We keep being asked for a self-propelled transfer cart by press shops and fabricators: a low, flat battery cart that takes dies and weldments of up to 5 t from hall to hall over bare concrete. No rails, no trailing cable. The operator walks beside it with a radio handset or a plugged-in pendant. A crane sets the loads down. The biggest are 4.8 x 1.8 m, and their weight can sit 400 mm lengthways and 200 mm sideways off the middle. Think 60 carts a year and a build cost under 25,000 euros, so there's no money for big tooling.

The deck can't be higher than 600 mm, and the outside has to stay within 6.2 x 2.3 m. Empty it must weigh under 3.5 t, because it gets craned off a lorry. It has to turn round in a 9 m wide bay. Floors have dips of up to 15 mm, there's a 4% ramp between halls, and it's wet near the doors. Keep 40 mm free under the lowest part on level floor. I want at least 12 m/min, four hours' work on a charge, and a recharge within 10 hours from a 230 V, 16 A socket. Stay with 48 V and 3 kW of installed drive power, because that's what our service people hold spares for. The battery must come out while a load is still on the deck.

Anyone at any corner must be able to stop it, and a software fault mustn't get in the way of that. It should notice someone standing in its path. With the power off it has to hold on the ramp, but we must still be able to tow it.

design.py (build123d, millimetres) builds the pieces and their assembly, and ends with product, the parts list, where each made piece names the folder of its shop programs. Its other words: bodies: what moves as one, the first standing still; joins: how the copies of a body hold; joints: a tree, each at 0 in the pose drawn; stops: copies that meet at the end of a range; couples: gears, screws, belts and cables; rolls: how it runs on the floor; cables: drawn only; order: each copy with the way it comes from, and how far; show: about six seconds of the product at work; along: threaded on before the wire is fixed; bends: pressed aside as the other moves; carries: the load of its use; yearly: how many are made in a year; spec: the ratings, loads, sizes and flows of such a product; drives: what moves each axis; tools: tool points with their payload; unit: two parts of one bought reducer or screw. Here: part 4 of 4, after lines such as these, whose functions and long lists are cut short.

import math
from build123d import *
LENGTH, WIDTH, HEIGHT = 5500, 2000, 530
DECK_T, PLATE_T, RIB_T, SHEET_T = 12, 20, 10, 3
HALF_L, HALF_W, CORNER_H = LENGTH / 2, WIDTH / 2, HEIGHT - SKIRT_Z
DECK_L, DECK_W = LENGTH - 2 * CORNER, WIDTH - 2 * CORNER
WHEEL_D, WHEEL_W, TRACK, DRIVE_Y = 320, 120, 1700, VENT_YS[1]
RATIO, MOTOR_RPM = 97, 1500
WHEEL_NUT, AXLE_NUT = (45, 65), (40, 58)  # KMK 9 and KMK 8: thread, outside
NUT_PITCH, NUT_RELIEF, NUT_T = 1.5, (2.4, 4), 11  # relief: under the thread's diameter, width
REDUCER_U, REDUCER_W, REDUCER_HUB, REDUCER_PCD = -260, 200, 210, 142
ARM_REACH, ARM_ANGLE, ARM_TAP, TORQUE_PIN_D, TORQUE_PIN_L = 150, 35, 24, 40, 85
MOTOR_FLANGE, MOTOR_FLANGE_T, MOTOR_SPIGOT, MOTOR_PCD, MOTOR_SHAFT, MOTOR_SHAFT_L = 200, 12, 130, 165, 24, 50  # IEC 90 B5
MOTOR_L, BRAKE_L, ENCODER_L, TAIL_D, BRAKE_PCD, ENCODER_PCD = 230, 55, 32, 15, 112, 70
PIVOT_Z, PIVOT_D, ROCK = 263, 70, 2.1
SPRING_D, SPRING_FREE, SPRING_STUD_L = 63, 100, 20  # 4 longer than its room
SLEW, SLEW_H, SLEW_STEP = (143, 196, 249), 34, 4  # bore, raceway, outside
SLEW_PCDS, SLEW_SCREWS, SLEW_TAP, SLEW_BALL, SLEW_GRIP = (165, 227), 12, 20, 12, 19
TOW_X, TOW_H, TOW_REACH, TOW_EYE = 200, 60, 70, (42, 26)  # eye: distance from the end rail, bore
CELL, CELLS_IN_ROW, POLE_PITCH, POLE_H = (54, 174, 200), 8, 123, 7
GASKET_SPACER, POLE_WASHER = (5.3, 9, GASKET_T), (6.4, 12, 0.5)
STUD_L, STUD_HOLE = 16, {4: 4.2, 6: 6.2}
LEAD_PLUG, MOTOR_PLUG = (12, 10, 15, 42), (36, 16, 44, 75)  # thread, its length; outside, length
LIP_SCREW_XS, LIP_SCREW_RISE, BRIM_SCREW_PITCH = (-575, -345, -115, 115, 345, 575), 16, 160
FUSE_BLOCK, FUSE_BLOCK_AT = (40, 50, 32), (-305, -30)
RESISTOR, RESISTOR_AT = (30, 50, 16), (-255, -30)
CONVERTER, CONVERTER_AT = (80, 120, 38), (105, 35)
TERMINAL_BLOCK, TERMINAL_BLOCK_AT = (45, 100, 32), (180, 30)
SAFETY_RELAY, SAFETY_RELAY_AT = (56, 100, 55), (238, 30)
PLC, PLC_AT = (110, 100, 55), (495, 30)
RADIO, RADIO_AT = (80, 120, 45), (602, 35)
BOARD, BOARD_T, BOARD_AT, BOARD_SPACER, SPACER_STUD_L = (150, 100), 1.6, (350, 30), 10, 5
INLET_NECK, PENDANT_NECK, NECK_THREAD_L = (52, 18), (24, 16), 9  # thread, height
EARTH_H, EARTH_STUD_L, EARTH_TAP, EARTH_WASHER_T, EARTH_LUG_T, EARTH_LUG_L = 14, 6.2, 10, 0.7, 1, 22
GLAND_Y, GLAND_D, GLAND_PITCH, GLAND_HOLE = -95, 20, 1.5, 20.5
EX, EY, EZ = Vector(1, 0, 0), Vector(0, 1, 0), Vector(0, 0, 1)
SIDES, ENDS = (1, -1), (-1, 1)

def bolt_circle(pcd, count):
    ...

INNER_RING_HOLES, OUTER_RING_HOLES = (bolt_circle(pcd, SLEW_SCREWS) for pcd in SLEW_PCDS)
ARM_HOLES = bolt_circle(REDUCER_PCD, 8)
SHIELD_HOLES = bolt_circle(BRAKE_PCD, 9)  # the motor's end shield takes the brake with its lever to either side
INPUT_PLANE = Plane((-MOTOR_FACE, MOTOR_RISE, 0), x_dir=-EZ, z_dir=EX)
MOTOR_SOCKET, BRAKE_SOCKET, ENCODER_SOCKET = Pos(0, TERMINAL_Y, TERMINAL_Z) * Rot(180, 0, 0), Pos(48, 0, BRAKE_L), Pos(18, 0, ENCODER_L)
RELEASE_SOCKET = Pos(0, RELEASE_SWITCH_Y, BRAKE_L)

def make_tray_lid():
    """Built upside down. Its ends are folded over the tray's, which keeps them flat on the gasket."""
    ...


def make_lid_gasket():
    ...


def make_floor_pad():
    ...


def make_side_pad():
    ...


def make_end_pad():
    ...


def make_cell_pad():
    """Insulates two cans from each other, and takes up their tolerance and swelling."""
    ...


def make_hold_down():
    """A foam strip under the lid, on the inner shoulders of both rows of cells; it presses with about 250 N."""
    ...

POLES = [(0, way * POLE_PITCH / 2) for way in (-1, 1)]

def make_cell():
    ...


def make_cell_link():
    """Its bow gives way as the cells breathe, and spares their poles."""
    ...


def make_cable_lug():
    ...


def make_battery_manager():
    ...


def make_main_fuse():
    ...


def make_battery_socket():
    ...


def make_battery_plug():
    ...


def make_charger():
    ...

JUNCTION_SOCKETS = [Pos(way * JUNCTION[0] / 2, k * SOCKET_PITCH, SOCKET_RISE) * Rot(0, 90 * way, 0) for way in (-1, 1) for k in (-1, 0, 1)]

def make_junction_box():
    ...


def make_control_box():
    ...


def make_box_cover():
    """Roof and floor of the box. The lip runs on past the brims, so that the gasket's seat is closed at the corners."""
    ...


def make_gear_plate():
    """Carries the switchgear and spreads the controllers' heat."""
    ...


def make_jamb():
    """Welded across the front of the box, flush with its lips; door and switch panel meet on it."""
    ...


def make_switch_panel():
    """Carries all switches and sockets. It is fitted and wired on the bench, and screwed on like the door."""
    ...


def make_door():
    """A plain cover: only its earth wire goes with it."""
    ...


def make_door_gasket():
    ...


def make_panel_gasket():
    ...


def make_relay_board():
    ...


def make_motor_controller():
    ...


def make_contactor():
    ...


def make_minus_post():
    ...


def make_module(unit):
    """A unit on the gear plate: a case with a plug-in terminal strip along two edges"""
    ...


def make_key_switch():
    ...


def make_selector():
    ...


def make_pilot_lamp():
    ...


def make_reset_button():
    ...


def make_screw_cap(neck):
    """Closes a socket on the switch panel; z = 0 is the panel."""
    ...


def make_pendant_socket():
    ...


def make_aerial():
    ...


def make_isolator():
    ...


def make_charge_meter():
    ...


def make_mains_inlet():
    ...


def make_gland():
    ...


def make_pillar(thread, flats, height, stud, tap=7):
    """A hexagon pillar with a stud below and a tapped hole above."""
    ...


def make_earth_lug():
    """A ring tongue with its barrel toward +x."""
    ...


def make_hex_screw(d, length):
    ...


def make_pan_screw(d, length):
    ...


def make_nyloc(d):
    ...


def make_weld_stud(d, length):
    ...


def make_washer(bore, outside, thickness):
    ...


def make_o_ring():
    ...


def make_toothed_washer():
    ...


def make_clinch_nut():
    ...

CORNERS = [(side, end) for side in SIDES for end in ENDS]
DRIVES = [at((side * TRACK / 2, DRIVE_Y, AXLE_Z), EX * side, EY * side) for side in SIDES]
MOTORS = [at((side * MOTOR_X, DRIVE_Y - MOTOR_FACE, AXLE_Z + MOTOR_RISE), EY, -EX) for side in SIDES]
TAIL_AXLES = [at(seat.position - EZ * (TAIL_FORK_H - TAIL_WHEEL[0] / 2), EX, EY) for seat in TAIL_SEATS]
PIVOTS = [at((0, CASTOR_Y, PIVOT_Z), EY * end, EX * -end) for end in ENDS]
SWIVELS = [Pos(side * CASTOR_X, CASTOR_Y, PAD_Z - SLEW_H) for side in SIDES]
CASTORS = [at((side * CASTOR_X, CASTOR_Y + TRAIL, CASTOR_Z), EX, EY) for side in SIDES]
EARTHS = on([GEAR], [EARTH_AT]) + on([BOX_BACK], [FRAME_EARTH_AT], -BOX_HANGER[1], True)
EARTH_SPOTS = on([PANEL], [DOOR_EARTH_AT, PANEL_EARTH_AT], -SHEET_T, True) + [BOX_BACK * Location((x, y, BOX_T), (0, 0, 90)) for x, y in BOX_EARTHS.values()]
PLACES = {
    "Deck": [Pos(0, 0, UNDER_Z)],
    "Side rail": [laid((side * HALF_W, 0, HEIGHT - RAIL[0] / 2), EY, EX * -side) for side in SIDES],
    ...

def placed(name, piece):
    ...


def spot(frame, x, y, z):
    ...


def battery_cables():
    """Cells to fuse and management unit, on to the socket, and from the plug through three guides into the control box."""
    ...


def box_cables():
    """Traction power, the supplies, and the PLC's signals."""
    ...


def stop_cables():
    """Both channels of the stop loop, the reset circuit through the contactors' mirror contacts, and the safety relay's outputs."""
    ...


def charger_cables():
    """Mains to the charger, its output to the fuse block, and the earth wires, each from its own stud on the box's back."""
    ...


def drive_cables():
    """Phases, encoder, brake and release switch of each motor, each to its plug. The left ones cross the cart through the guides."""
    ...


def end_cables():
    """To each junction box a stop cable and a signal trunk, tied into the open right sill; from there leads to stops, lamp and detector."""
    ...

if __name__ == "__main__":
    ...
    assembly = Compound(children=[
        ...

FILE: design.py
        *placed("Lid gasket", make_lid_gasket()),  # Lid gasket
        *placed("Lid spacer", make_washer(*GASKET_SPACER)),  # Lid spacer
        *placed("Lid nut", make_clinch_nut()),  # Lid nut
        *placed("Lid screw", make_hex_screw(5, 12)),  # Lid screw
        *placed("Tray lid", make_tray_lid()),  # Tray lid
        *placed("Tray bolt", make_hex_screw(10, 20)),  # Tray bolt
        *placed("Floor pad", make_floor_pad()),  # Floor pad
        *placed("Side pad", make_side_pad()),  # Side pad
        *placed("End pad", make_end_pad()),  # End pad
        *placed("Cell pad", make_cell_pad()),  # Cell pad
        *placed("Hold down", make_hold_down()),  # Hold down
        *placed("Cell", make_cell()),  # Cell
        *placed("Cell link", make_cell_link()),  # Cell link
        *placed("Cable lug", make_cable_lug()),  # Cable lug
        *placed("Pole washer", make_washer(*POLE_WASHER)),  # Pole washer

        *placed("Pole screw", make_hex_screw(6, 10)),  # Pole screw
        *placed("Battery manager", make_battery_manager()),  # Battery manager
        *placed("Main fuse", make_main_fuse()),  # Main fuse
        *placed("Tray stud", make_weld_stud(4, STUD_L)),  # Tray stud
        *placed("Tray nut", make_nyloc(4)),  # Tray nut
        *placed("Battery socket", make_battery_socket()),  # Battery socket
        *placed("Battery plug", make_battery_plug()),  # Battery plug
        *placed("Socket stud", make_weld_stud(4, STUD_L)),  # Socket stud
        *placed("Socket nut", make_nyloc(4)),  # Socket nut
        *placed("Charger", make_charger()),  # Charger
        *placed("Charger screw", make_hex_screw(6, 12)),  # Charger screw
        *placed("Junction box", make_junction_box()),  # Junction box
        *placed("Junction screw", make_pan_screw(4, 10)),  # Junction screw
        *placed("Control box", make_control_box()),  # Control box
        *placed("Switch panel", make_switch_panel()),  # Switch panel
        *placed("Jamb", make_jamb()),  # Jamb
        *placed("Panel gasket", make_panel_gasket()),  # Panel gasket
        *placed("Panel spacer", make_washer(*GASKET_SPACER)),  # Panel spacer
        *placed("Panel screw", make_hex_screw(5, 10)),  # Panel screw
        *placed("Box cover", make_box_cover()),  # Box cover
        *placed("Clinch nut", make_clinch_nut()),  # Clinch nut
        *placed("Box bolt", make_hex_screw(6, 18)),  # Box bolt
        *placed("Gear plate", make_gear_plate()),  # Gear plate
        *placed("Gland", make_gland()),  # Gland
        *placed("Motor controller", make_motor_controller()),  # Motor controller
        *placed("Contactor", make_contactor()),  # Contactor
        *placed("Precharge resistor", make_module(RESISTOR)),  # Precharge resistor
        *placed("Safety relay", make_module(SAFETY_RELAY)),  # Safety relay
        *placed("Terminal block", make_module(TERMINAL_BLOCK)),  # Terminal block
        *placed("Minus post", make_minus_post()),  # Minus post
        *placed("Fuse block", make_module(FUSE_BLOCK)),  # Fuse block
        *placed("Converter", make_module(CONVERTER)),  # Converter
        *placed("PLC", make_module(PLC)),  # PLC
        *placed("Radio receiver", make_module(RADIO)),  # Radio receiver
        *placed("Gear screw", make_pan_screw(4, 10)),  # Gear screw
        *placed("Earth washer", make_toothed_washer()),  # Earth washer
        *placed("Earth stud", make_pillar(6, 10, EARTH_H, EARTH_STUD_L, EARTH_TAP)),  # Earth stud
        *placed("Earth lug", make_earth_lug()),  # Earth lug
        *placed("Earth screw", make_hex_screw(6, 10)),  # Earth screw
        *placed("Board spacer", make_pillar(3, 5.5, BOARD_SPACER, SPACER_STUD_L)),  # Board spacer
        *placed("Relay board", make_relay_board()),  # Relay board
        *placed("Board screw", make_pan_screw(3, 6)),  # Board screw
        *placed("Door gasket", make_door_gasket()),  # Door gasket
        *placed("Door", make_door()),  # Door
        *placed("Door spacer", make_washer(*GASKET_SPACER)),  # Door spacer
        *placed("Door screw", make_hex_screw(5, 10)),  # Door screw
        *placed("Key switch", make_key_switch()),  # Key switch
        *placed("Selector", make_selector()),  # Selector
        *placed("Reset button", make_reset_button()),  # Reset button
        *placed("Pilot lamp", make_pilot_lamp()),  # Pilot lamp
        *placed("Pendant socket", make_pendant_socket()),  # Pendant socket
        *placed("Pendant cap", make_screw_cap(PENDANT_NECK)),  # Pendant cap
        *placed("Aerial", make_aerial()),  # Aerial
        *placed("Isolator", make_isolator()),  # Isolator
        *placed("Charge meter", make_charge_meter()),  # Charge meter
        *placed("Mains inlet", make_mains_inlet()),  # Mains inlet
        *placed("Inlet cap", make_screw_cap(INLET_NECK)),  # Inlet cap
        *placed("Flange O-ring", make_o_ring()),  # Flange O-ring
        *placed("Insert stud", make_weld_stud(4, STUD_L)),  # Insert stud
        *placed("Insert nut", make_nyloc(4)),  # Insert nut
        *placed("Door earth stud", make_weld_stud(6, STUD_L)),  # Door earth stud
        *placed("Panel earth stud", make_weld_stud(6, STUD_L)),  # Panel earth stud
        *placed("Box earth stud", make_weld_stud(6, STUD_L)),  # Box earth stud
        *placed("Earth nut", make_nyloc(6)),  # Earth nut
    ])


# ---- Pieces

S235, S355, DC01, C45 = "mild steel S235", "structural steel S355", "steel DC01", "steel C45"
YELLOW, SKIRT_GREY, CHASSIS, BLUE = "#e6a018 paint", "#4c5050 paint", "black paint", "#2a6cb0 paint"


def made(material, finish, *names):
    return {name: {"folder": name.lower().replace(" ", "_"), "material": material, "finish": finish} for name in names}


def standard(designation, *names):
    return {name: {"bought": designation} for name in names}


def bought(designation, finish, grams, threads=(), **more):
    return {"bought": designation, "finish": finish, "grams": grams, "threads": list(threads), **more}


def threads(d, pitch, z0, z1, points=((0, 0),), male=False, frame=Location()):
    return [{"male": male, "d": d, "pitch": pitch, "from": spot(frame, x, y, z0), "to": spot(frame, x, y, z1)} for x, y in points]


def plug_threads(plug, *places):
    """A plug's own thread, or those of its sockets at these places."""
    return [thread for place in places or [Location()] for thread in threads(plug[0], 1, 0, plug[1], male=bool(places), frame=place)]


def neck_thread(neck, male=False):
    return threads(neck[0], 1.5, neck[1] - NECK_THREAD_L, neck[1], male=male)


BARREL = threads(22, 1, 0, -14, male=True)
REDUCER_THREADS = threads(10, 1.5, 0, 15, bolt_circle(MOTOR_PCD, 4), frame=INPUT_PLANE.location) + [
    hole for way in (-1, 1) for hole in threads(12, 1.75, way * REDUCER_W / 2, way * (REDUCER_W / 2 - ARM_TAP), ARM_HOLES)]
REDUCER_NAME = "helical-bevel reducer KA77, 97:1, 1550 N m, hollow shaft 50, input IEC 90 B5"
MOTOR_NAME = "brushless DC motor 48 V 1500 W, 1500 rpm, IEC 90 B5, with power socket"
BRAKE_NAME = "spring-applied brake 24 V 30 W, 14 N m, with splined steel hub, long latching hand release monitored by two positive-opening contacts, M12 sockets"
TAIL_WHEEL_NAME = "heavy-duty rigid castor 5000 kg, cast nylon wheel 200 x 80, 245 high, plate 200 x 160"
ENCODER_NAME = "hollow-shaft encoder 5 V, 1024 lines with commutation tracks, M12 socket"
SLEW_NAME = "sealed four-point ball slewing bearing 143 x 249 x 34, inner ring counterbored, outer ring tapped"
DRIVE_BEARING_NAME, CASTOR_BEARING_NAME = "spherical roller bearing 22210 W33, 50 x 90 x 23", "tapered roller bearing 30208, 40 x 80 x 19.75"
PIVOT_BEARING_NAME = "sealed maintenance-free spherical plain bearing GE 50, 50 x 75 x 35"

PIECES = {
    **made(S235, YELLOW, "Deck", "Side rail", "End rail", "Corner post", "Corner cap", "Main beam", "Beam cap", "Bolster", "Drive bolster", "Cross beam",
           "Charger beam", "Outrigger", "Lashing lug", "Seat gusset", "Drive seat", "Pivot seat", "Tail seat", "Rocker stop", "Tray rail", "Rail hanger",
           "Box hanger", "Cable guide", "Lifting socket", "Tow gusset", "Tow lug"),
    **made(S235, SKIRT_GREY, "Side sill", "Front sill", "Hatch sill", "Short sill", "Rear sill", "End sill", "Skirt post", "Skirt tab"),
    **made(DC01, SKIRT_GREY, "Front skirt", "Middle skirt", "Control skirt", "Drive skirt", "Rear skirt", "Lamp skirt", "Detector skirt",
           "End bracket", "Control box", "Box cover", "Jamb", "Switch panel", "Door"),
    **made(S235, CHASSIS, "Yoke plate", "Yoke cheek", "Torque pin", "Torque arm", "Arm eye", "Swivel pad", "Pivot block", "Fork top",
           "Guard runner", "Guard bar", "Guard foot", "Tray wall", "Tray partition", "Pressure plate", "Tray lug"),
    **made(S355, CHASSIS, "Rocker pin", "Rocker web", "Rocker rib", "Fork leg", "Nut leg"),
    **made(DC01, CHASSIS, "Battery tray", "Socket wall", "Tray lid"),
    **made(S235, "zinc steel", "Keeper plate", "Gear plate"),
    **made(C45, "blackened steel", "Bearing housing", "Blind cap", "Seal cap", "Wheel spacer", "Reducer spacer", "End washer", "Castor axle", "Castor spacer"),
    **made("alloy steel 42CrMo4", "blackened steel", "Drive shaft"),
    **made("cast steel", CHASSIS, "Drive core", "Castor core"),
    # Polyurethane rubber (AU) of 95 Shore A, poured hot and cured on the core
    **made("rubber", "#9a5a28 rubber", "Tread", "Castor tread"),
    **made("PA12", BLUE, "Stop housing"),
    **made("aluminium 5052-H32", BLUE, "Lamp plate"),
    **made("aluminium 5052-H32", "white paint", "Detector plate"),
    **made("rubber EPDM", "black rubber", "Floor pad"),
    **made("foam", "black rubber", "Lid gasket", "Door gasket", "Panel gasket", "Side pad", "End pad", "Cell pad", "Hold down"),
    **made("copper", "tin", "Cell link"),
    **made("FR4", "green plastic", "Relay board"),

    **standard("ISO7045 M3x6", "Board screw"),
    **standard("ISO7045 M4x10", "Encoder screw", "Junction screw", "Gear screw"),
    **standard("ISO7045 M4x14", "Bracket screw"),
    **standard("ISO7045 M4x16", "Housing screw"),
    **standard("ISO7045 M4x30", "Detector screw"),
    **standard("ISO4017 M5x10", "Door screw", "Panel screw"),
    **standard("ISO4017 M5x12", "Lid screw"),
    **standard("ISO4017 M6x10", "Pole screw", "Side screw", "End screw", "Earth screw"),
    **standard("ISO4017 M6x12", "Charger screw"),
    **standard("ISO4017 M6x18", "Box bolt"),
    **standard("ISO4017 M8x20", "Keeper screw"),
    **standard("ISO4017 M8x30", "Clamp screw"),
    **standard("ISO4017 M10x20", "Tray bolt"),
    **standard("ISO4017 M10x25", "Motor bolt"),
    **standard("ISO4017 M10x35", "Cap bolt", "Guard bolt"),
    **standard("ISO4017 M10x40", "Pad bolt"),
    **standard("ISO4017 M12x30", "Arm bolt"),
    **standard("ISO4017 M16x40", "Yoke bolt", "Tail bolt"),
    **standard("ISO4017 M16x45", "End bolt"),
    **standard("ISO4017 M16x120", "Pivot bolt"),
    **standard("ISO4762 M6x65", "Brake screw"),
    **standard("ISO4762 M10x35", "Fork screw"),
    **standard("ISO2338 16x32", "Yoke dowel"),
    **standard("CLINCH M5", "Clinch nut", "Lid nut"),
    **standard("ISO10511 M4", "Housing nut", "Bracket nut", "Detector nut", "Tray nut", "Socket nut", "Insert nut"),
    **standard("ISO7040 M6", "Earth nut"),
    **standard("DIN137 M6", "Pole washer"),
    **standard("ORING 55x2", "Flange O-ring"),

    "Wheel key": bought("parallel key DIN 6885 A 16 x 10 x 100", "steel", 121),
    "Reducer key": bought("parallel key DIN 6885 A 14 x 9 x 200", "steel", 195),
    "Wheel nut": bought("shaft nut with locking insert KMK 9, M45 x 1.5", "steel", 140, threads(WHEEL_NUT[0], NUT_PITCH, 0, NUT_T)),
    "Lock nut": bought("shaft nut with locking insert KMK 8, M40 x 1.5", "steel", 110, threads(AXLE_NUT[0], NUT_PITCH, 0, NUT_T)),
    "Arm bush": bought("torque arm rubber bush 40 x 70 x 50", "black rubber", 260, material="rubber NR"),
    "Rocker spring": bought("polyurethane buffer 63 x 100, 80 Shore A, 0.3 kN/mm, stud M16", "#9a5a28 rubber", 500,
                            threads(16, 2, 0, -SPRING_STUD_L, male=True), material="TPU"),
    "Pivot bearing inner": bought(PIVOT_BEARING_NAME, "steel", 310),
    "Pivot bearing outer": bought(PIVOT_BEARING_NAME, "steel", 250),
    "Locating ring": bought("locating ring FRB 3.5/90", "steel", 30),
    "Drive bearing inner": bought(DRIVE_BEARING_NAME, "steel", 320),
    "Drive bearing outer": bought(DRIVE_BEARING_NAME, "steel", 260),
    "Castor bearing inner": bought(CASTOR_BEARING_NAME, "steel", 280),
    "Castor bearing outer": bought(CASTOR_BEARING_NAME, "steel", 140),
    "Housing seal": bought("lip seal DIN 3760 65 x 80 x 8", "black rubber", 22, material="rubber NBR"),
    "Cap seal": bought("lip seal with dust lip DIN 3760 65 x 80 x 8", "black rubber", 22, material="rubber NBR"),
    "Castor seal": bought("lip seal DIN 3760 50 x 80 x 8", "black rubber", 38, material="rubber NBR"),
    "Slewing inner": bought(SLEW_NAME, "steel", 3000),
    "Slewing outer": bought(SLEW_NAME, "steel", 3900, threads(10, 1.5, SLEW_H, SLEW_H - SLEW_TAP, OUTER_RING_HOLES)),
    **dict.fromkeys(("Grease nipple", "Bearing nipple"), bought("grease nipple DIN 71412 A, M10 x 1", "zinc steel", 7, threads(10, 1, 0, -6, male=True))),
    "Tail fork": bought(TAIL_WHEEL_NAME, CHASSIS, 8500),
    "Tail wheel": bought(TAIL_WHEEL_NAME, "#d8cfb4 plastic", 3400, material="PA6"),
    "Reducer": bought(REDUCER_NAME, "#3c5a78 paint", 54000, REDUCER_THREADS, material="cast iron"),
    "Reducer output": bought(REDUCER_NAME, "steel", 6000),
    "Reducer input": bought(REDUCER_NAME, "steel", 1500),
    "Motor": bought(MOTOR_NAME, CHASSIS, 10500, threads(6, 1, -MOTOR_L, 14 - MOTOR_L, SHIELD_HOLES) + plug_threads(MOTOR_PLUG, MOTOR_SOCKET)),
    "Motor rotor": bought(MOTOR_NAME, "steel", 4500),
    "Brake": bought(BRAKE_NAME, "zinc steel", 2900,
                    threads(4, 0.7, BRAKE_L, BRAKE_L - 8, bolt_circle(ENCODER_PCD, 2)) + plug_threads(LEAD_PLUG, BRAKE_SOCKET, RELEASE_SOCKET)),
    "Brake disc": bought(BRAKE_NAME, "steel", 300),
    "Encoder": bought(ENCODER_NAME, "black plastic", 150, plug_threads(LEAD_PLUG, ENCODER_SOCKET)),
    "Encoder hub": bought(ENCODER_NAME, "steel", 50),
    "Motor plug": bought("keyed three-pole motor plug 70 A, IP67", "zinc steel", 220, plug_threads(MOTOR_PLUG)),
    "Lead plug": bought("keyed M12 cable plug, IP67", "black plastic", 15, plug_threads(LEAD_PLUG)),

    "Cell": bought("LiFePO4 prismatic cell 3.2 V 200 Ah", "#2f7fc0 plastic", 4000, threads(6, 1, CELL[2] + POLE_H, CELL[2] + POLE_H - 10, POLES)),
    "Cable lug": bought("crimp cable lug 25 mm2, M6", "tin", 12, material="copper"),
    "Battery manager": bought("battery protection unit (BMS) 16S 48 V 150 A with thermistors, charge counter and CAN", "aluminium", 600),
    "Main fuse": bought("fuse ANL 80 V 150 A in its holder", "black plastic", 180),
    "Battery socket": bought("keyed two-pole battery socket 160 A with signal pins", "orange plastic", 160),
    "Battery plug": bought("keyed two-pole battery plug 160 A with signal pins", "orange plastic", 180),
    "Breather": bought("push-in membrane breather plug for a 25 hole", "black rubber", 8, material="rubber EPDM"),
    "Charger": bought("sealed on-board charger 230 V to 58.4 V 25 A, fused, with drive interlock", "aluminium", 3600),
    "Junction box": bought("junction box IP67 with six keyed M12 sockets", "grey plastic", 340, plug_threads(LEAD_PLUG, *JUNCTION_SOCKETS)),
    "Gland": bought("cable gland M20 x 1.5", "black plastic", 12, threads(GLAND_D, GLAND_PITCH, 0, -9, male=True)),
    "Motor controller": bought("brushless motor controller 48 V 40 A, 100 A peak", "aluminium", 1200),
    "Contactor": bought("DC contactor 200 A with mirror contact, suppressed coil 24 V 10 W", "black plastic", 550),
    "Precharge resistor": bought("aluminium-clad resistor 22 ohm, rated 50 W", "aluminium", 35),
    "Safety relay": bought("two-channel safety relay 24 V 2.5 W, force-guided contacts 5 A DC-13, cross-fault detection, monitored reset", "yellow plastic", 200),
    "Terminal block": bought("terminal block with twelve through terminals", "light grey plastic", 80),
    "Minus post": bought("insulated terminal post M8, 250 A", "black plastic", 90),
    "Fuse block": bought("fuse block 80 V with fuses of 7.5 A and 35 A and through terminals", "black plastic", 60),
    "Converter": bought("DC-DC converter 48 V to 24 V 150 W, fused", "aluminium", 500),
    "PLC": bought("compact PLC 24 V 5 W, 14 inputs, 10 outputs, CAN", "light grey plastic", 380),
    "Radio receiver": bought("radio control receiver 24 V 3 W, 8 channels, two monitored stop contacts", "orange plastic", 400),
    **dict.fromkeys(("Tray stud", "Socket stud", "Insert stud"), bought("ring-projection weld stud M4 x 16", "steel", 2, threads(4, 0.7, SHEET_T, STUD_L, male=True), material=S235)),
    **dict.fromkeys(("Door earth stud", "Panel earth stud", "Box earth stud"),
                    bought("ring-projection weld stud M6 x 16", "steel", 5, threads(6, 1, SHEET_T, STUD_L, male=True), material=S235)),
    **dict.fromkeys(("Lid spacer", "Door spacer", "Panel spacer"), bought("spacer ring 5.3 x 9 x 2", "zinc steel", 0.7)),
    "Earth washer": bought("toothed lock washer DIN 6798 A 6.4", "zinc steel", 0.3),
    "Earth stud": bought("earth terminal stud M6", "brass", 9, threads(6, 1, 0, -EARTH_STUD_L, male=True) + threads(6, 1, EARTH_H, EARTH_H - EARTH_TAP)),
    "Earth lug": bought("crimp ring lug DIN 46234, M6", "tin", 2, material="copper"),
    "Board spacer": bought("hexagon spacer M3 x 10, male and female", "brass", 2,
                           threads(3, 0.5, 0, -SPACER_STUD_L, male=True) + threads(3, 0.5, BOARD_SPACER, BOARD_SPACER - 7)),
    "Stop button": bought("emergency stop switch 22 mm, 40 mm mushroom, twist release, two positive-opening contacts, 24 V 3 A", "red plastic", 60, BARREL),
    "Key switch": bought("key switch 22 mm, 60 V 5 A", "chrome", 60, BARREL),
    "Selector": bought("selector switch 22 mm, three contacts, 24 V 3 A", "black plastic", 45, BARREL),
    "Reset button": bought("push switch 22 mm, 24 V 3 A", "blue plastic", 30, BARREL),
    "Pilot lamp": bought("LED pilot lamp 22 mm, 24 V 0.5 W", "green plastic", 20, BARREL),
    "Pendant socket": bought("keyed ten-pole pendant socket 22 mm, IP67", "black plastic", 30, BARREL + neck_thread(PENDANT_NECK, True)),
    "Pendant cap": bought("sealed blanking plug IP67 that bridges the pendant's two stop contacts", "black plastic", 12, neck_thread(PENDANT_NECK)),
    "Aerial": bought("panel aerial 433 MHz", "black plastic", 50, BARREL),
    "Alarm lamp": bought("LED beacon with buzzer 24 V 3 W", "#b02020 plastic", 90, BARREL),
    "Panel nut": bought("panel nut M22 x 1", "zinc steel", 9, threads(22, 1, 0, 5)),
    "Detector": bought("diffuse photoelectric sensor 24 V 1 W, 0.3 to 3 m, IP66", "black plastic", 70),
    "Isolator": bought("battery isolator switch 60 V 200 A", "red plastic", 220),
    "Charge meter": bought("battery gauge 48 V with CAN input and low-charge buzzer", "black plastic", 80),
    "Mains inlet": bought("mains inlet 230 V 16 A with earth, IP67", "blue plastic", 90, neck_thread(INLET_NECK, True)),
    "Inlet cap": bought("sealed screw cap IP67 for the inlet", "blue plastic", 18, neck_thread(INLET_NECK)),
}


# ---- Bodies and joins

def every(*names):
    return [f"{name}-{k + 1}" for name in names for k in range(len(PLACES[name]))]


def share(k, *names, parts=2):
    """The k-th half (or other part) of these pieces' copies: 0 is the left or the front."""
    return [copy for name in names for n, copy in enumerate(every(name)) if n * parts // len(PLACES[name]) == k]


def joined(how, copies, hosts):
    """Joins the copies to the hosts, an equal run of them to each."""
    return [[copy, hosts[n * len(hosts) // len(copies)], how] for n, copy in enumerate(copies)]


def welded(name, *hosts):
    return [join for host in hosts for join in joined("weld", every(name), every(host))]


def skirt_supports(name, sills=True):
    """Welds each post or tab to the rail, and to the sill, of the face where it stands."""
    joins = []
    for copy, place in zip(every(name), PLACES[name]):
        x, y, _ = place.position
        if abs(x) > DECK_W / 2:
            hosts = f"Side rail-{1 + (x < 0)}", "Short sill-1" if x > 0 and 0 < y < DRIVE_Y else SIDE_SILLS[2 * (x < 0) + (y > DRIVE_Y)]
        else:
            hosts = f"End rail-{1 + (y > 0)}", f"End sill-{1 + (y > 0)}"
        joins += [[copy, host, "weld"] for host in hosts[:1 + sills]]
    return joins


HANDS = ("left", "right")
BODIES = {"frame": ["Deck-1"], "rocker": every("Rocker web", "Swivel pad", "Rocker rib", "Rocker pin", "Pivot bearing inner", "Rocker spring", "Slewing outer", "Pad bolt")}
for k, hand in enumerate(HANDS):
    BODIES[f"{hand} wheel"] = [f"Tread-{k + 1}", *share(k, "Drive core", "Drive shaft", "Wheel key", "Reducer key", "Wheel spacer", "Reducer spacer",
                                                        "Drive bearing inner", "Reducer output", "End washer", "End bolt", "Wheel nut")]
    BODIES[f"{hand} rotor"] = share(k, "Motor rotor", "Reducer input", "Brake disc", "Encoder hub")
    BODIES[f"{hand} fork"] = share(k, "Fork top", "Fork leg", "Nut leg", "Slewing inner", "Fork screw", "Castor axle", "Castor spacer", "Castor bearing inner",
                                   "Keeper plate", "Keeper screw", "Grease nipple", "Lock nut")
    BODIES[f"{hand} castor"] = share(k, "Castor tread", "Castor core", "Castor bearing outer", "Castor seal")
    BODIES[f"{hand} tail wheel"] = share(k, "Tail wheel")

SIDE_SILLS = ["Front sill-1", "Rear sill-1", "Side sill-1", "Rear sill-2"]  # by corner
CROSS_MEMBERS = every("Bolster", "Drive bolster", "Cross beam", "Charger beam")
CLINCH_HOSTS = 4 * ["Jamb-1"] + 4 * ["Control box-1"] + [cover for cover in every("Box cover") for _ in LIP_SCREW_XS]

# Welds are MIG fillets, stitched on the hatch and tight all round on tray and box; the deck's seam to the rails is a butt weld, ground flush.
# The lifting sockets end flush, so deck and beam are bevelled 6 deep round them before welding; these seams are ground flush too.
# Screws in tapped holes go in with medium thread locker, which also seals the box bolts; poles and earths have lock washers.
JOINS = [
    *joined("weld", CROSS_MEMBERS + every("Main beam", "Side rail", "End rail", "Outrigger", "Lashing lug", "Seat gusset", "Rocker stop",
                                           "Lifting socket", "Tow gusset"), ["Deck-1"]),
    *[[member, beam, "weld"] for member in CROSS_MEMBERS for beam in every("Main beam")],
    *welded("Beam cap", "Main beam"),
    *welded("Outrigger", "Main beam", "Side rail"),
    *welded("Lashing lug", "Main beam", "Side rail"),
    *welded("Lifting socket", "Main beam"),
    *joined("weld", every("Tow gusset", "Tow lug"), ["End rail-1"]),
    *joined("weld", every("Tow gusset"), ["Bolster-1"]),
    *welded("Seat gusset", "Main beam", "Drive seat"),
    *welded("Drive seat", "Main beam"),
    *welded("Tail seat", "Main beam"),
    *welded("Pivot seat", "Bolster"),
    *joined("weld", every("Rail hanger"), every("Cross beam")[:2]),
    *welded("Rail hanger", "Tray rail"),
    *[[stop, bolster, "weld"] for stop in every("Rocker stop") for bolster in every("Bolster")],
    *welded("Corner post", "Side rail"),
    *joined("weld", every("Corner post"), SIDE_SILLS),
    *[join for member in ("End rail", "End sill") for join in joined("weld", every("Corner post"), 2 * every(member))],
    *welded("Corner cap", "Side rail", "Corner post"),
    *skirt_supports("Skirt post"),
    *skirt_supports("Skirt tab", sills=False),
    *welded("Hatch sill", "Middle skirt"),
    *joined("weld", every("Box hanger"), ["Main beam-2"]),
    *joined("weld", every("Cable guide"), ["Cross beam-2", "Charger beam-1", *2 * ["Cross beam-2"], *3 * ["Charger beam-1"], "Main beam-1"]),
    *welded("Arm eye", "Torque arm"),
    *welded("Yoke cheek", "Yoke plate"),
    *joined("weld", every("Torque pin"), every("Yoke cheek")[1::2]),
    *[[plate, web, "weld"] for plate in every("Swivel pad", "Rocker rib", "Rocker pin") for web in every("Rocker web")],
    *welded("Guard foot", "Guard runner"),
    *[[bar, runner, "weld"] for k in range(2) for bar in share(k, "Guard bar") for runner in share(k, "Guard runner")],
    *welded("Fork leg", "Fork top"),
    *welded("Nut leg", "Fork top"),
    *joined("weld", every("Tray wall", "Tray partition", "Socket wall", "Tray lug"), ["Battery tray-1"]),
    *welded("Box cover", "Control box"),
    *welded("Box cover", "Jamb"),
    # The ring under each stud's head is projection-welded, which seals its hole.
    *welded("Tray stud", "Battery tray"),
    *welded("Socket stud", "Socket wall"),
    *welded("Insert stud", "Switch panel"),
    *welded("Door earth stud", "Door"),
    *welded("Panel earth stud", "Switch panel"),
    *welded("Box earth stud", "Control box"),
    *joined("overmould", every("Tread", "Castor tread"), every("Drive core", "Castor core")),
    *[join for inner, outer in (("Yoke dowel", "Drive seat"), ("Drive bearing inner", "Drive shaft"), ("Housing seal", "Bearing housing"),
                                ("Cap seal", "Seal cap"), ("Pivot bearing outer", "Pivot block"), ("Castor bearing outer", "Castor core"),
                                ("Castor seal", "Castor core"), ("Drive shaft", "Drive core"), ("Arm bush", "Arm eye"), ("Lid nut", "Battery tray"))
      for join in joined("press", every(inner), every(outer))],
    *joined("press", every("Clinch nut"), CLINCH_HOSTS),
    ["Battery plug-1", "Battery socket-1", "press"],  # it locks by its own bayonet ring and comes off by hand
    ["Breather-1", "Socket wall-1", "snap"],
    *joined("glue", ["Floor pad-1", "Side pad-1", "Side pad-2"], ["Battery tray-1"]),
    *joined("glue", every("End pad", "Hold down", "Lid gasket", "Door gasket"), every("Pressure plate", "Tray partition", "Tray lid", "Tray lid", "Door")),
    ["Panel gasket-1", "Switch panel-1", "glue"],
    *joined("glue", every("Cell pad"), share(0, "Cell")[:-1] + share(1, "Cell")[:-1]),
]


# ---- Order of assembly

def put(copies, way=None, travel=80):
    step = {"put": [copies] if isinstance(copies, str) else copies}
    return step if way is None else {**step, "from": way, "travel": travel}


def group(name, first, *steps):
    return {"group": name, "steps": [put(first), *steps]}


def frame_steps():
    """The frame is welded up on the deck, which lies face down."""
    return [
        put("Deck-1"),
        put(every("Main beam"), -EZ),
        *[put(every("Beam cap")[k::2], EY * end) for k, end in enumerate(ENDS)],
        put(CROSS_MEMBERS + every("Outrigger", "Lashing lug", "Lifting socket", "Seat gusset", "Box hanger"), -EZ, 250),
        put(every("Drive seat", "Pivot seat", "Tail seat", "Rocker stop", "Cable guide", "Rail hanger", "Tow gusset"), -EZ, 250),
        put(every("Tray rail"), -EZ, 250),
        *[put(share(k, "Side rail"), EX * side) for k, side in enumerate(SIDES)],
        *[put(share(k, "End rail"), EY * end) for k, end in enumerate(ENDS)],
        put(every("Tow lug"), -EY),
        put(every("Corner cap"), EZ),
        put(every("Skirt post", "Skirt tab"), -EZ, 250),
        put(every("Side sill", "Front sill", "Short sill", "Rear sill", "End sill"), -EZ),
        *[put(post, Vector(side, end, 0).normalized()) for post, (side, end) in zip(every("Corner post"), CORNERS)],
        put(every("Yoke dowel"), -EZ, 400),
    ]


def drive_steps(k):
    hand, out, n = HANDS[k], EX * SIDES[k], k + 1
    outer, inner = 2 * k + 1, 2 * k + 2
    return [
        group(f"{hand} drive wheel", f"Drive core-{n}", {"put": [f"Tread-{n}"], "in_place": "poured"}),
        group(f"{hand} shaft", f"Drive shaft-{n}", put(f"Wheel key-{n}", EY * SIDES[k])),
        group(f"{hand} outer housing", f"Bearing housing-{outer}", put(f"Housing seal-{outer}", out), put(f"Locating ring-{n}", out)),
        group(f"{hand} inner housing", f"Bearing housing-{inner}", put(f"Housing seal-{inner}", -out)),
        group(f"{hand} seal cap", f"Seal cap-{n}", put(f"Cap seal-{n}", out)),
        group(f"{hand} arm", f"Torque arm-{n}", put(f"Arm eye-{n}", out), put(f"Arm bush-{n}", out)),
        group(f"{hand} gearmotor", share(k, "Reducer", "Reducer output", "Reducer input"),
              put(f"@{hand} arm", out), put(share(k, "Arm bolt"), out),
              put(share(k, "Motor", "Motor rotor"), -EY), put(share(k, "Motor bolt"), -EY, 350),
              put(share(k, "Brake", "Brake disc"), -EY, 120), put(share(k, "Brake screw"), -EY, 120),
              put(share(k, "Encoder", "Encoder hub"), -EY), put(share(k, "Encoder screw"), -EY)),
        group(f"{hand} drive", f"Yoke plate-{n}",
              put(share(k, "Yoke cheek"), -EZ), put(f"Torque pin-{n}", -out),
              put(f"Bearing nipple-{outer}", EY * SIDES[k]), put(f"Bearing nipple-{inner}", -EY * SIDES[k]),
              put(f"@{hand} drive wheel", -EZ, 300), put(f"@{hand} shaft", -out, 300), put(f"Wheel spacer-{n}", out),
              put(f"@{hand} outer housing", out), put(f"@{hand} inner housing", -out, 340),
              put([f"Drive bearing inner-{outer}", f"Drive bearing outer-{outer}"], out),
              put([f"Drive bearing inner-{inner}", f"Drive bearing outer-{inner}"], -out, 340),
              put(f"Wheel nut-{n}", out), put(f"Blind cap-{n}", out), put(share(outer - 1, "Cap bolt", parts=4), out),
              put(f"Reducer spacer-{n}", -out, 340), put(f"@{hand} seal cap", -out, 340), put(share(inner - 1, "Cap bolt", parts=4), -out, 340),
              put(f"Reducer key-{n}", EY * SIDES[k], 250), put(f"@{hand} gearmotor", -out, 320),
              put(f"End washer-{n}", -out), put(f"End bolt-{n}", -out)),
        put(f"@{hand} drive", -EZ, 400),
        put(share(k, "Yoke bolt"), -EZ, 400),
        group(f"{hand} guard", f"Guard bar-{2 * k + 1}", put(share(k, "Guard runner"), EY), put(f"Guard bar-{2 * k + 2}", EY), put(share(k, "Guard foot"), EZ)),
        put(f"@{hand} guard", -EZ, 400),
        put(share(k, "Tail fork", "Tail wheel"), -EZ, 400),
        put(share(k, "Guard bolt", "Tail bolt"), -EZ, 400),
    ]


def castor_steps(k):
    hand, n = HANDS[k], k + 1
    faces = list(zip((2 * k + 1, 2 * k + 2), (EX, -EX)))
    return [
        group(f"{hand} castor wheel", f"Castor core-{n}", {"put": [f"Castor tread-{n}"], "in_place": "poured"},
              *[put([f"Castor bearing inner-{m}", f"Castor bearing outer-{m}"], way) for m, way in faces],
              *[put(f"Castor seal-{m}", way) for m, way in faces], put(f"Castor spacer-{n}", -EX)),
        group(f"{hand} swivel", f"Fork top-{n}",
              put(share(k, "Fork leg", "Nut leg"), -EZ), put(share(k, "Slewing inner", "Slewing outer"), EZ), put(share(k, "Fork screw"), EZ),
              put(f"@{hand} castor wheel", -EZ, 300), put(f"Castor axle-{n}", EX, 250), put(f"Lock nut-{n}", -EX),
              put(f"Keeper plate-{n}", EY, 200), put(share(k, "Keeper screw"), EX), put(f"Grease nipple-{n}", -EX)),
    ]


def rocker_steps():
    return [
        *[group(f"pivot {k + 1}", f"Pivot block-{k + 1}", put(share(k, "Pivot bearing inner", "Pivot bearing outer"), EY * -end)) for k, end in enumerate(ENDS)],
        group("rocker", "Rocker web-1",
              put(every("Swivel pad", "Rocker rib"), EY), put("Rocker web-2", EY), put("Rocker pin-1", -EY, 450),
              *[put(f"@{hand} swivel", -EZ, 400) for hand in HANDS], put(every("Pad bolt"), EZ, 150), put(every("Rocker spring"), EZ, 150),
              *[put(f"@pivot {k + 1}", EY * end) for k, end in enumerate(ENDS)]),
        put("@rocker", -EZ, 520),
        put(every("Pivot bolt"), -EZ, 400),
    ]


def battery_steps():
    """The pack is closed on the bench, and slides in through the hatch with the cart on its wheels; bolts and plug lie within 160 of the side."""
    return [
        group("lid", "Tray lid-1", put(every("Hold down", "Lid gasket"), -EZ), put(every("Lid spacer"), -EZ)),
        group("socket wall", "Socket wall-1", put(every("Socket stud"), -EX)),
        group("socket", "Battery socket-1", put("Flange O-ring-4", -EX)),
        group("pressure plate", "Pressure plate-1", put("End pad-1", EX)),
        group("battery", "Battery tray-1",
              put(every("Tray stud", "Lid nut"), -EZ, 260), put([*every("Tray wall", "Tray partition"), "@socket wall"], EZ, 300), put(every("Tray lug"), EX),
              *[put(copy, EZ, 300) for copy in ("Floor pad-1", "End pad-2", "@pressure plate", *every("Side pad"))],
              put(every("Battery manager", "Main fuse"), EZ, 300), put(every("Tray nut"), EZ, 300),
              put("@socket", EX), put(every("Socket nut", "Breather"), EX),
              put(every("Cell"), EZ, 300), put(every("Cell pad"), EZ, 300), put(every("Clamp screw"), -EX),
              put(every("Cell link", "Cable lug"), EZ), put(every("Pole washer"), EZ), put(every("Pole screw"), EZ), put("@lid", EZ), put(every("Lid screw"), EZ)),
        put("@battery", EX, HALF_W),
        put(every("Tray bolt", "Battery plug"), EX, 200),
    ]


def clinch_nuts(host):
    return [nut for nut, other in zip(every("Clinch nut"), CLINCH_HOSTS) if other == host]


def earth_steps(way, *spots):
    """Washer, lug and nut onto these of the welded studs."""
    return [put([f"{name}-{first + k + 1}" for k in spots], way, 160) for name, first in (("Earth washer", len(EARTHS)), ("Earth lug", len(EARTHS)), ("Earth nut", 0))]


def control_steps():
    """Box and switch panel are wired on the bench, each lying open; the box goes in with its leads and their plugs hanging from it."""
    flanged, plugs, (*_, plate_washer, frame_washer) = ("Isolator", "Charge meter", "Mains inlet"), every("Lead plug"), every("Earth washer")
    return [
        *[group(name, host, put(clinch_nuts(host), EX, 160)) for name, host in (("roof", "Box cover-1"), ("floor", "Box cover-2"), ("jamb", "Jamb-1"))],
        *[group(name.lower(), f"{name}-1", put(f"Flange O-ring-{k + 1}", EX)) for k, name in enumerate(flanged)],
        group("panel", "Switch panel-1",
              put(every("Insert stud"), EX), put("Panel earth stud-1", -EX),
              put(["Stop button-5", *every("Key switch", "Reset button", "Selector", "Pilot lamp", "Pendant socket", "Aerial")], -EX),
              put(every("Panel nut")[6:], EX),
              *[put(f"@{name.lower()}", -EX) for name in flanged], put(every("Insert nut"), -EX), put(every("Inlet cap", "Pendant cap"), -EX),
              *earth_steps(EX, 1), put("Panel gasket-1", EX), put(every("Panel spacer"), EX)),
        group("box", "Control box-1",
              put(clinch_nuts("Control box-1") + every("Box earth stud"), EX, 160), put("@roof", EZ), put("@floor", -EZ), put("@jamb", -EX),
              put("Gear plate-1", -EX, 160), put(every("Gland"), EX), *earth_steps(-EX, *range(2, len(EARTH_SPOTS))),
              put("Earth washer-1", -EX, 160), put([*every("Board spacer"), "Earth stud-1"], -EX, 160),
              *[put(copy, -EX, 160) for copy in ("Earth lug-1", plate_washer, "Earth screw-1")],
              put(every("Motor controller", "Contactor", "Precharge resistor", "Minus post", "Fuse block", "Converter", "Terminal block", "Safety relay",
                        "PLC", "Radio receiver", "Relay board"), -EX, 180),
              put(every("Gear screw", "Board screw"), -EX, 180), put("@panel", -EX, 150), put(every("Panel screw"), -EX)),
        put("@box", -EX, 260),
        put([*every("Box bolt"), "Earth washer-2"], EX),
        *[put(copy, EX) for copy in ("Earth stud-2", "Earth lug-2", frame_washer, "Earth screw-2")],
        group("door", "Door-1", put("Door earth stud-1", -EX), put("Door gasket-1", EX), put(every("Door spacer"), EX), *earth_steps(EX, 0)),
        put("@door", -EX, 150),
        put(every("Door screw"), -EX),
        put(every("Charger", "Junction box"), -EZ, 520),
        put(every("Charger screw"), -EY, 120),
        put(every("Junction screw"), -EZ, 400),
        *[{"put": [plug], "path": [-30 * EY, -200 * side * EX, -400 * EZ]} for plug, side in zip(every("Motor plug"), SIDES)],
        put(plugs[:6], -EY),
        put(plugs[6:9] + plugs[12:15], -EX),
        put(plugs[9:12] + plugs[15:], EX),
    ]


def skirt_steps():
    steps = [group("hatch", "Middle skirt-1", put("Hatch sill-1", -EX)), put("@hatch", EX), put("Control skirt-1", -EX)]
    for k, (side, end) in enumerate(CORNERS):
        skirt, out = f"{'Front' if end < 0 else 'Rear'} skirt-{k // 2 + 1}", EX * side
        steps += [group(f"stop panel {k + 1}", skirt,
                        put(f"Stop housing-{k + 1}", out), put([*share(k, "Housing screw", parts=4), f"Stop button-{k + 1}"], out),
                        put([f"Panel nut-{k + 1}", *share(k, "Housing nut", parts=4)], -out)),
                  put(f"@stop panel {k + 1}", out, 120)]
    for k, side in enumerate(SIDES):
        screws = [copy for copy, place in zip(every("Side screw"), PLACES["Side screw"]) if place.position.X * side > 0]
        steps += [put(f"Drive skirt-{k + 1}", EX * side), put(screws, EX * side)]
    for k, end in enumerate(ENDS):
        n, out = k + 1, EY * end
        steps += [group(f"lamp {n}", f"End bracket-{n}", put(f"Alarm lamp-{n}", EZ), put(f"Panel nut-{n + 4}", -EZ),
                        put(f"Lamp skirt-{n}", out), put(f"Lamp plate-{n}", out), put(share(k, "Bracket screw", parts=4), out),
                        put(share(k, "Bracket nut", parts=4), -out)),
                  group(f"detector {n}", f"End bracket-{n + 2}", put(f"Detector-{n}", EZ), put(share(k, "Detector screw"), EZ), put(share(k, "Detector nut"), -EZ),
                        put(f"Detector skirt-{n}", out), put(f"Detector plate-{n}", out), put(share(k + 2, "Bracket screw", parts=4), out),
                        put(share(k + 2, "Bracket nut", parts=4), -out)),
                  put(f"@lamp {n}", out, 120), put(f"@detector {n}", out, 120), put(share(k, "End screw"), out)]
    return steps


PAYLOAD_KG = 5000

product = {
    "name": "Battery trackless transfer cart, 5 t",
    "yearly": 60,
    "pieces": PIECES,
    "bodies": BODIES,
    "joins": JOINS,
    "joints": [
        # A level floor holds the rocker level. Over a dip it swings against a spring, which gives 4 kN m at the stop, 20 mm at the wheel,
        # and so shifts 0.25 t at most from one drive wheel to the other.
        {"name": "rocker", "type": "hinge", "on": "frame", "moves": "rocker", "at": PIVOTS[0].position, "axis": EY, "range": [-ROCK, ROCK]},
        *[{"name": f"{hand} {name}", "type": "hinge", "on": parent, "moves": f"{hand} {body}", "at": frames[k].position, "axis": axis}
          for k, hand in enumerate(HANDS)
          for name, parent, body, frames, axis in (("wheel", "frame", "wheel", DRIVES, EX), ("rotor", "frame", "rotor", MOTORS, EY),
                                                   ("swivel", "rocker", "fork", SWIVELS, EZ), ("castor", f"{hand} fork", "castor", CASTORS, EX),
                                                   ("tail wheel", "frame", "tail wheel", TAIL_AXLES, EX))],
    ],
    "stops": [{"joint": "rocker", "at": ROCK, "between": ["Rocker web-1", "Rocker stop-1"]},
              {"joint": "rocker", "at": -ROCK, "between": ["Rocker web-1", "Rocker stop-2"]}],
    "bends": [["Rocker spring-1", "Rocker stop-2"], ["Rocker spring-2", "Rocker stop-1"]],
    "couples": [{"follows": f"{hand} rotor", "drive": f"{hand} wheel", "ratio": RATIO, "between": share(k, "Reducer input", "Reducer output"), "unit": True}
                for k, hand in enumerate(HANDS)],

    # 9.55 N m x 97 x 0.94 at the wheel, a service factor of 1.8. The controllers' limit, 1500, and the brake's 1360 stay under the reducer's 1550.
    # 93 deg/s is 15.5 m/min. Loaded, a wheel needs 190 N m to roll and 630 to speed up by 0.2 m/s2 on a 5% ramp. To swing the castors
    # round from rest on dry concrete (friction 0.7) it needs 710 with the load in the middle, 940 with it at a front corner of its zone, and
    # 1260 with that on the ramp. On the level, with the rocker at its stop, the light wheel then uses a friction of 0.44; on a wet floor 0.24 of 0.3.
    "drives": [{"joint": f"{hand} wheel", "by": share(k, "Motor", "Motor rotor"), "rated": 870, "peak": 1500, "speed": 6 * MOTOR_RPM / RATIO, "brake": True}
               for k, hand in enumerate(HANDS)],
    "rolls": {"along": -EY, "wheels": [["left wheel", "Tread-1"], ["right wheel", "Tread-2"], ["left castor", "Castor tread-1"], ["right castor", "Castor tread-2"]]},
    "tools": [{"on": "Deck-1", "at": [0, 0, HEIGHT], "payload_kg": PAYLOAD_KG}],
    # The load is spread, with its centre in the zone on the rating label: within 500 along and 250 across from the deck's middle.
    # There a drive wheel bears 1.4 to 3.8 t (1.15 to 4.1 with the rocker at its stop) and a castor 1.9 t, or 2.5 t swung sideways.
    # The tail wheels run 68 clear of the floor, so the drive wheels stay down at the foot of a 5% ramp. While it is loaded, over 2.1 t on the very rear
    # end set the deck down on them after 2.9 deg; with all 5 t there they bear 3.7 t together. Over 1.3 t on a front corner of the empty deck
    # lean it onto the rocker's stop, and the brake that stays on the floor holds 8.5 kN.
    # The empty cart is craned by four M24 swivel eyes in the deck's sockets; the eyes under the side rails are for lashing only.
    # For service it is jacked under the main beams.
    "carries": [{"on": ["Deck-1"], "newtons": 9.81 * PAYLOAD_KG}],
    # Supply rails
    #   51.2 V, 70 A rated, 120 A peak: 16 cells > 150 A fuse (plus) and management unit (minus) > plug > isolator > main contactor
    #     > line contactor > two controllers, on 25 mm2. Isolator > 7.5 A fuse > key switch > converter and gauge.
    #     22 ohm across the line contactor charge the controllers with 2.3 A at most; at 90%, after half a second, the PLC closes it by K1.
    #   24 V, 6 A: converter > relay board (5 A fuse) > safety relay, PLC, radio, detectors, lamps, contactor coils and brakes; 4.2 A in all.
    #   5 V, 0.1 A: each controller > its encoder.
    #   230 V, 7 A, only while charging, from a socket with a residual-current breaker: inlet > fused charger > 35 A fuse > isolator.
    #     Its earth goes to a stud welded to the box's shell. Five more such studs bond switch panel, charger, door, frame and gear plate;
    #     each terminal takes one ring lug, on bare metal.
    # Loads and inputs
    #   Motors, 35 A rated, 60 A peak: studs U, V, W of their controllers (100 A), by 3 x 6 mm2. Encoders: the same controllers, by screened leads.
    #   Brakes, 1.25 A each: relay K2, which the PLC closes to travel, by two-core leads.
    #   Stop loop, two channels in cables of their own: five buttons, the pendant's stop (or its cap), the radio's stop contacts, which
    #     also open when the link is lost and which the selector bridges for the pendant, and the switch on each brake's hand release, in series
    #     through the terminal block to the safety relay. With a release latched the cart can neither be reset nor driven.
    #     One of its outputs feeds the main contactor and the green lamp, another K1 and K2, so a stop opens both contactors and lets
    #     both brakes close whatever the PLC does. It closes again only on the reset button, and only if both contactors have opened.
    #   Detectors: PLC inputs, by the trunks; each watches one beam, and the operator watches the way. Alarm lamps: relay K3, by the trunks.
    #   Travel commands, selector and the charger's interlock: PLC inputs. The PLC gives each controller its speed by CAN,
    #     and slows every turn until no corner of the deck outruns 15.5 m/min: on the spot, 3.3 m/min at the wheels.
    #   Cells: a tap from every link and both ends to the management unit, which counts the charge and sends it by CAN to gauge and PLC.
    # The pendant's six command cores are drawn as a pair; most cable lugs, cable ties, handset and pendant are left out
    "cables": battery_cables() + box_cables() + stop_cables() + charger_cables() + drive_cables() + end_cables(),
    "order": [*frame_steps(), *drive_steps(0), *drive_steps(1), *castor_steps(0), *castor_steps(1), *rocker_steps(),
              *control_steps(), *battery_steps(), *skirt_steps()],
    "show": [
        {"move": {"roll": 900}, "seconds": 3.5},
        {"move": {"roll": 520, "left swivel": 180, "right swivel": -180}, "seconds": 1.5},
        {"move": {"roll": 0}, "seconds": 2},
    ],
    "spec": {
        "size": [WIDTH, LENGTH + TOW_REACH, HEIGHT],
        "grams": 3_000_000,
        "volts": 48, "watts": 3000, "run_hours": 4,
    },
}
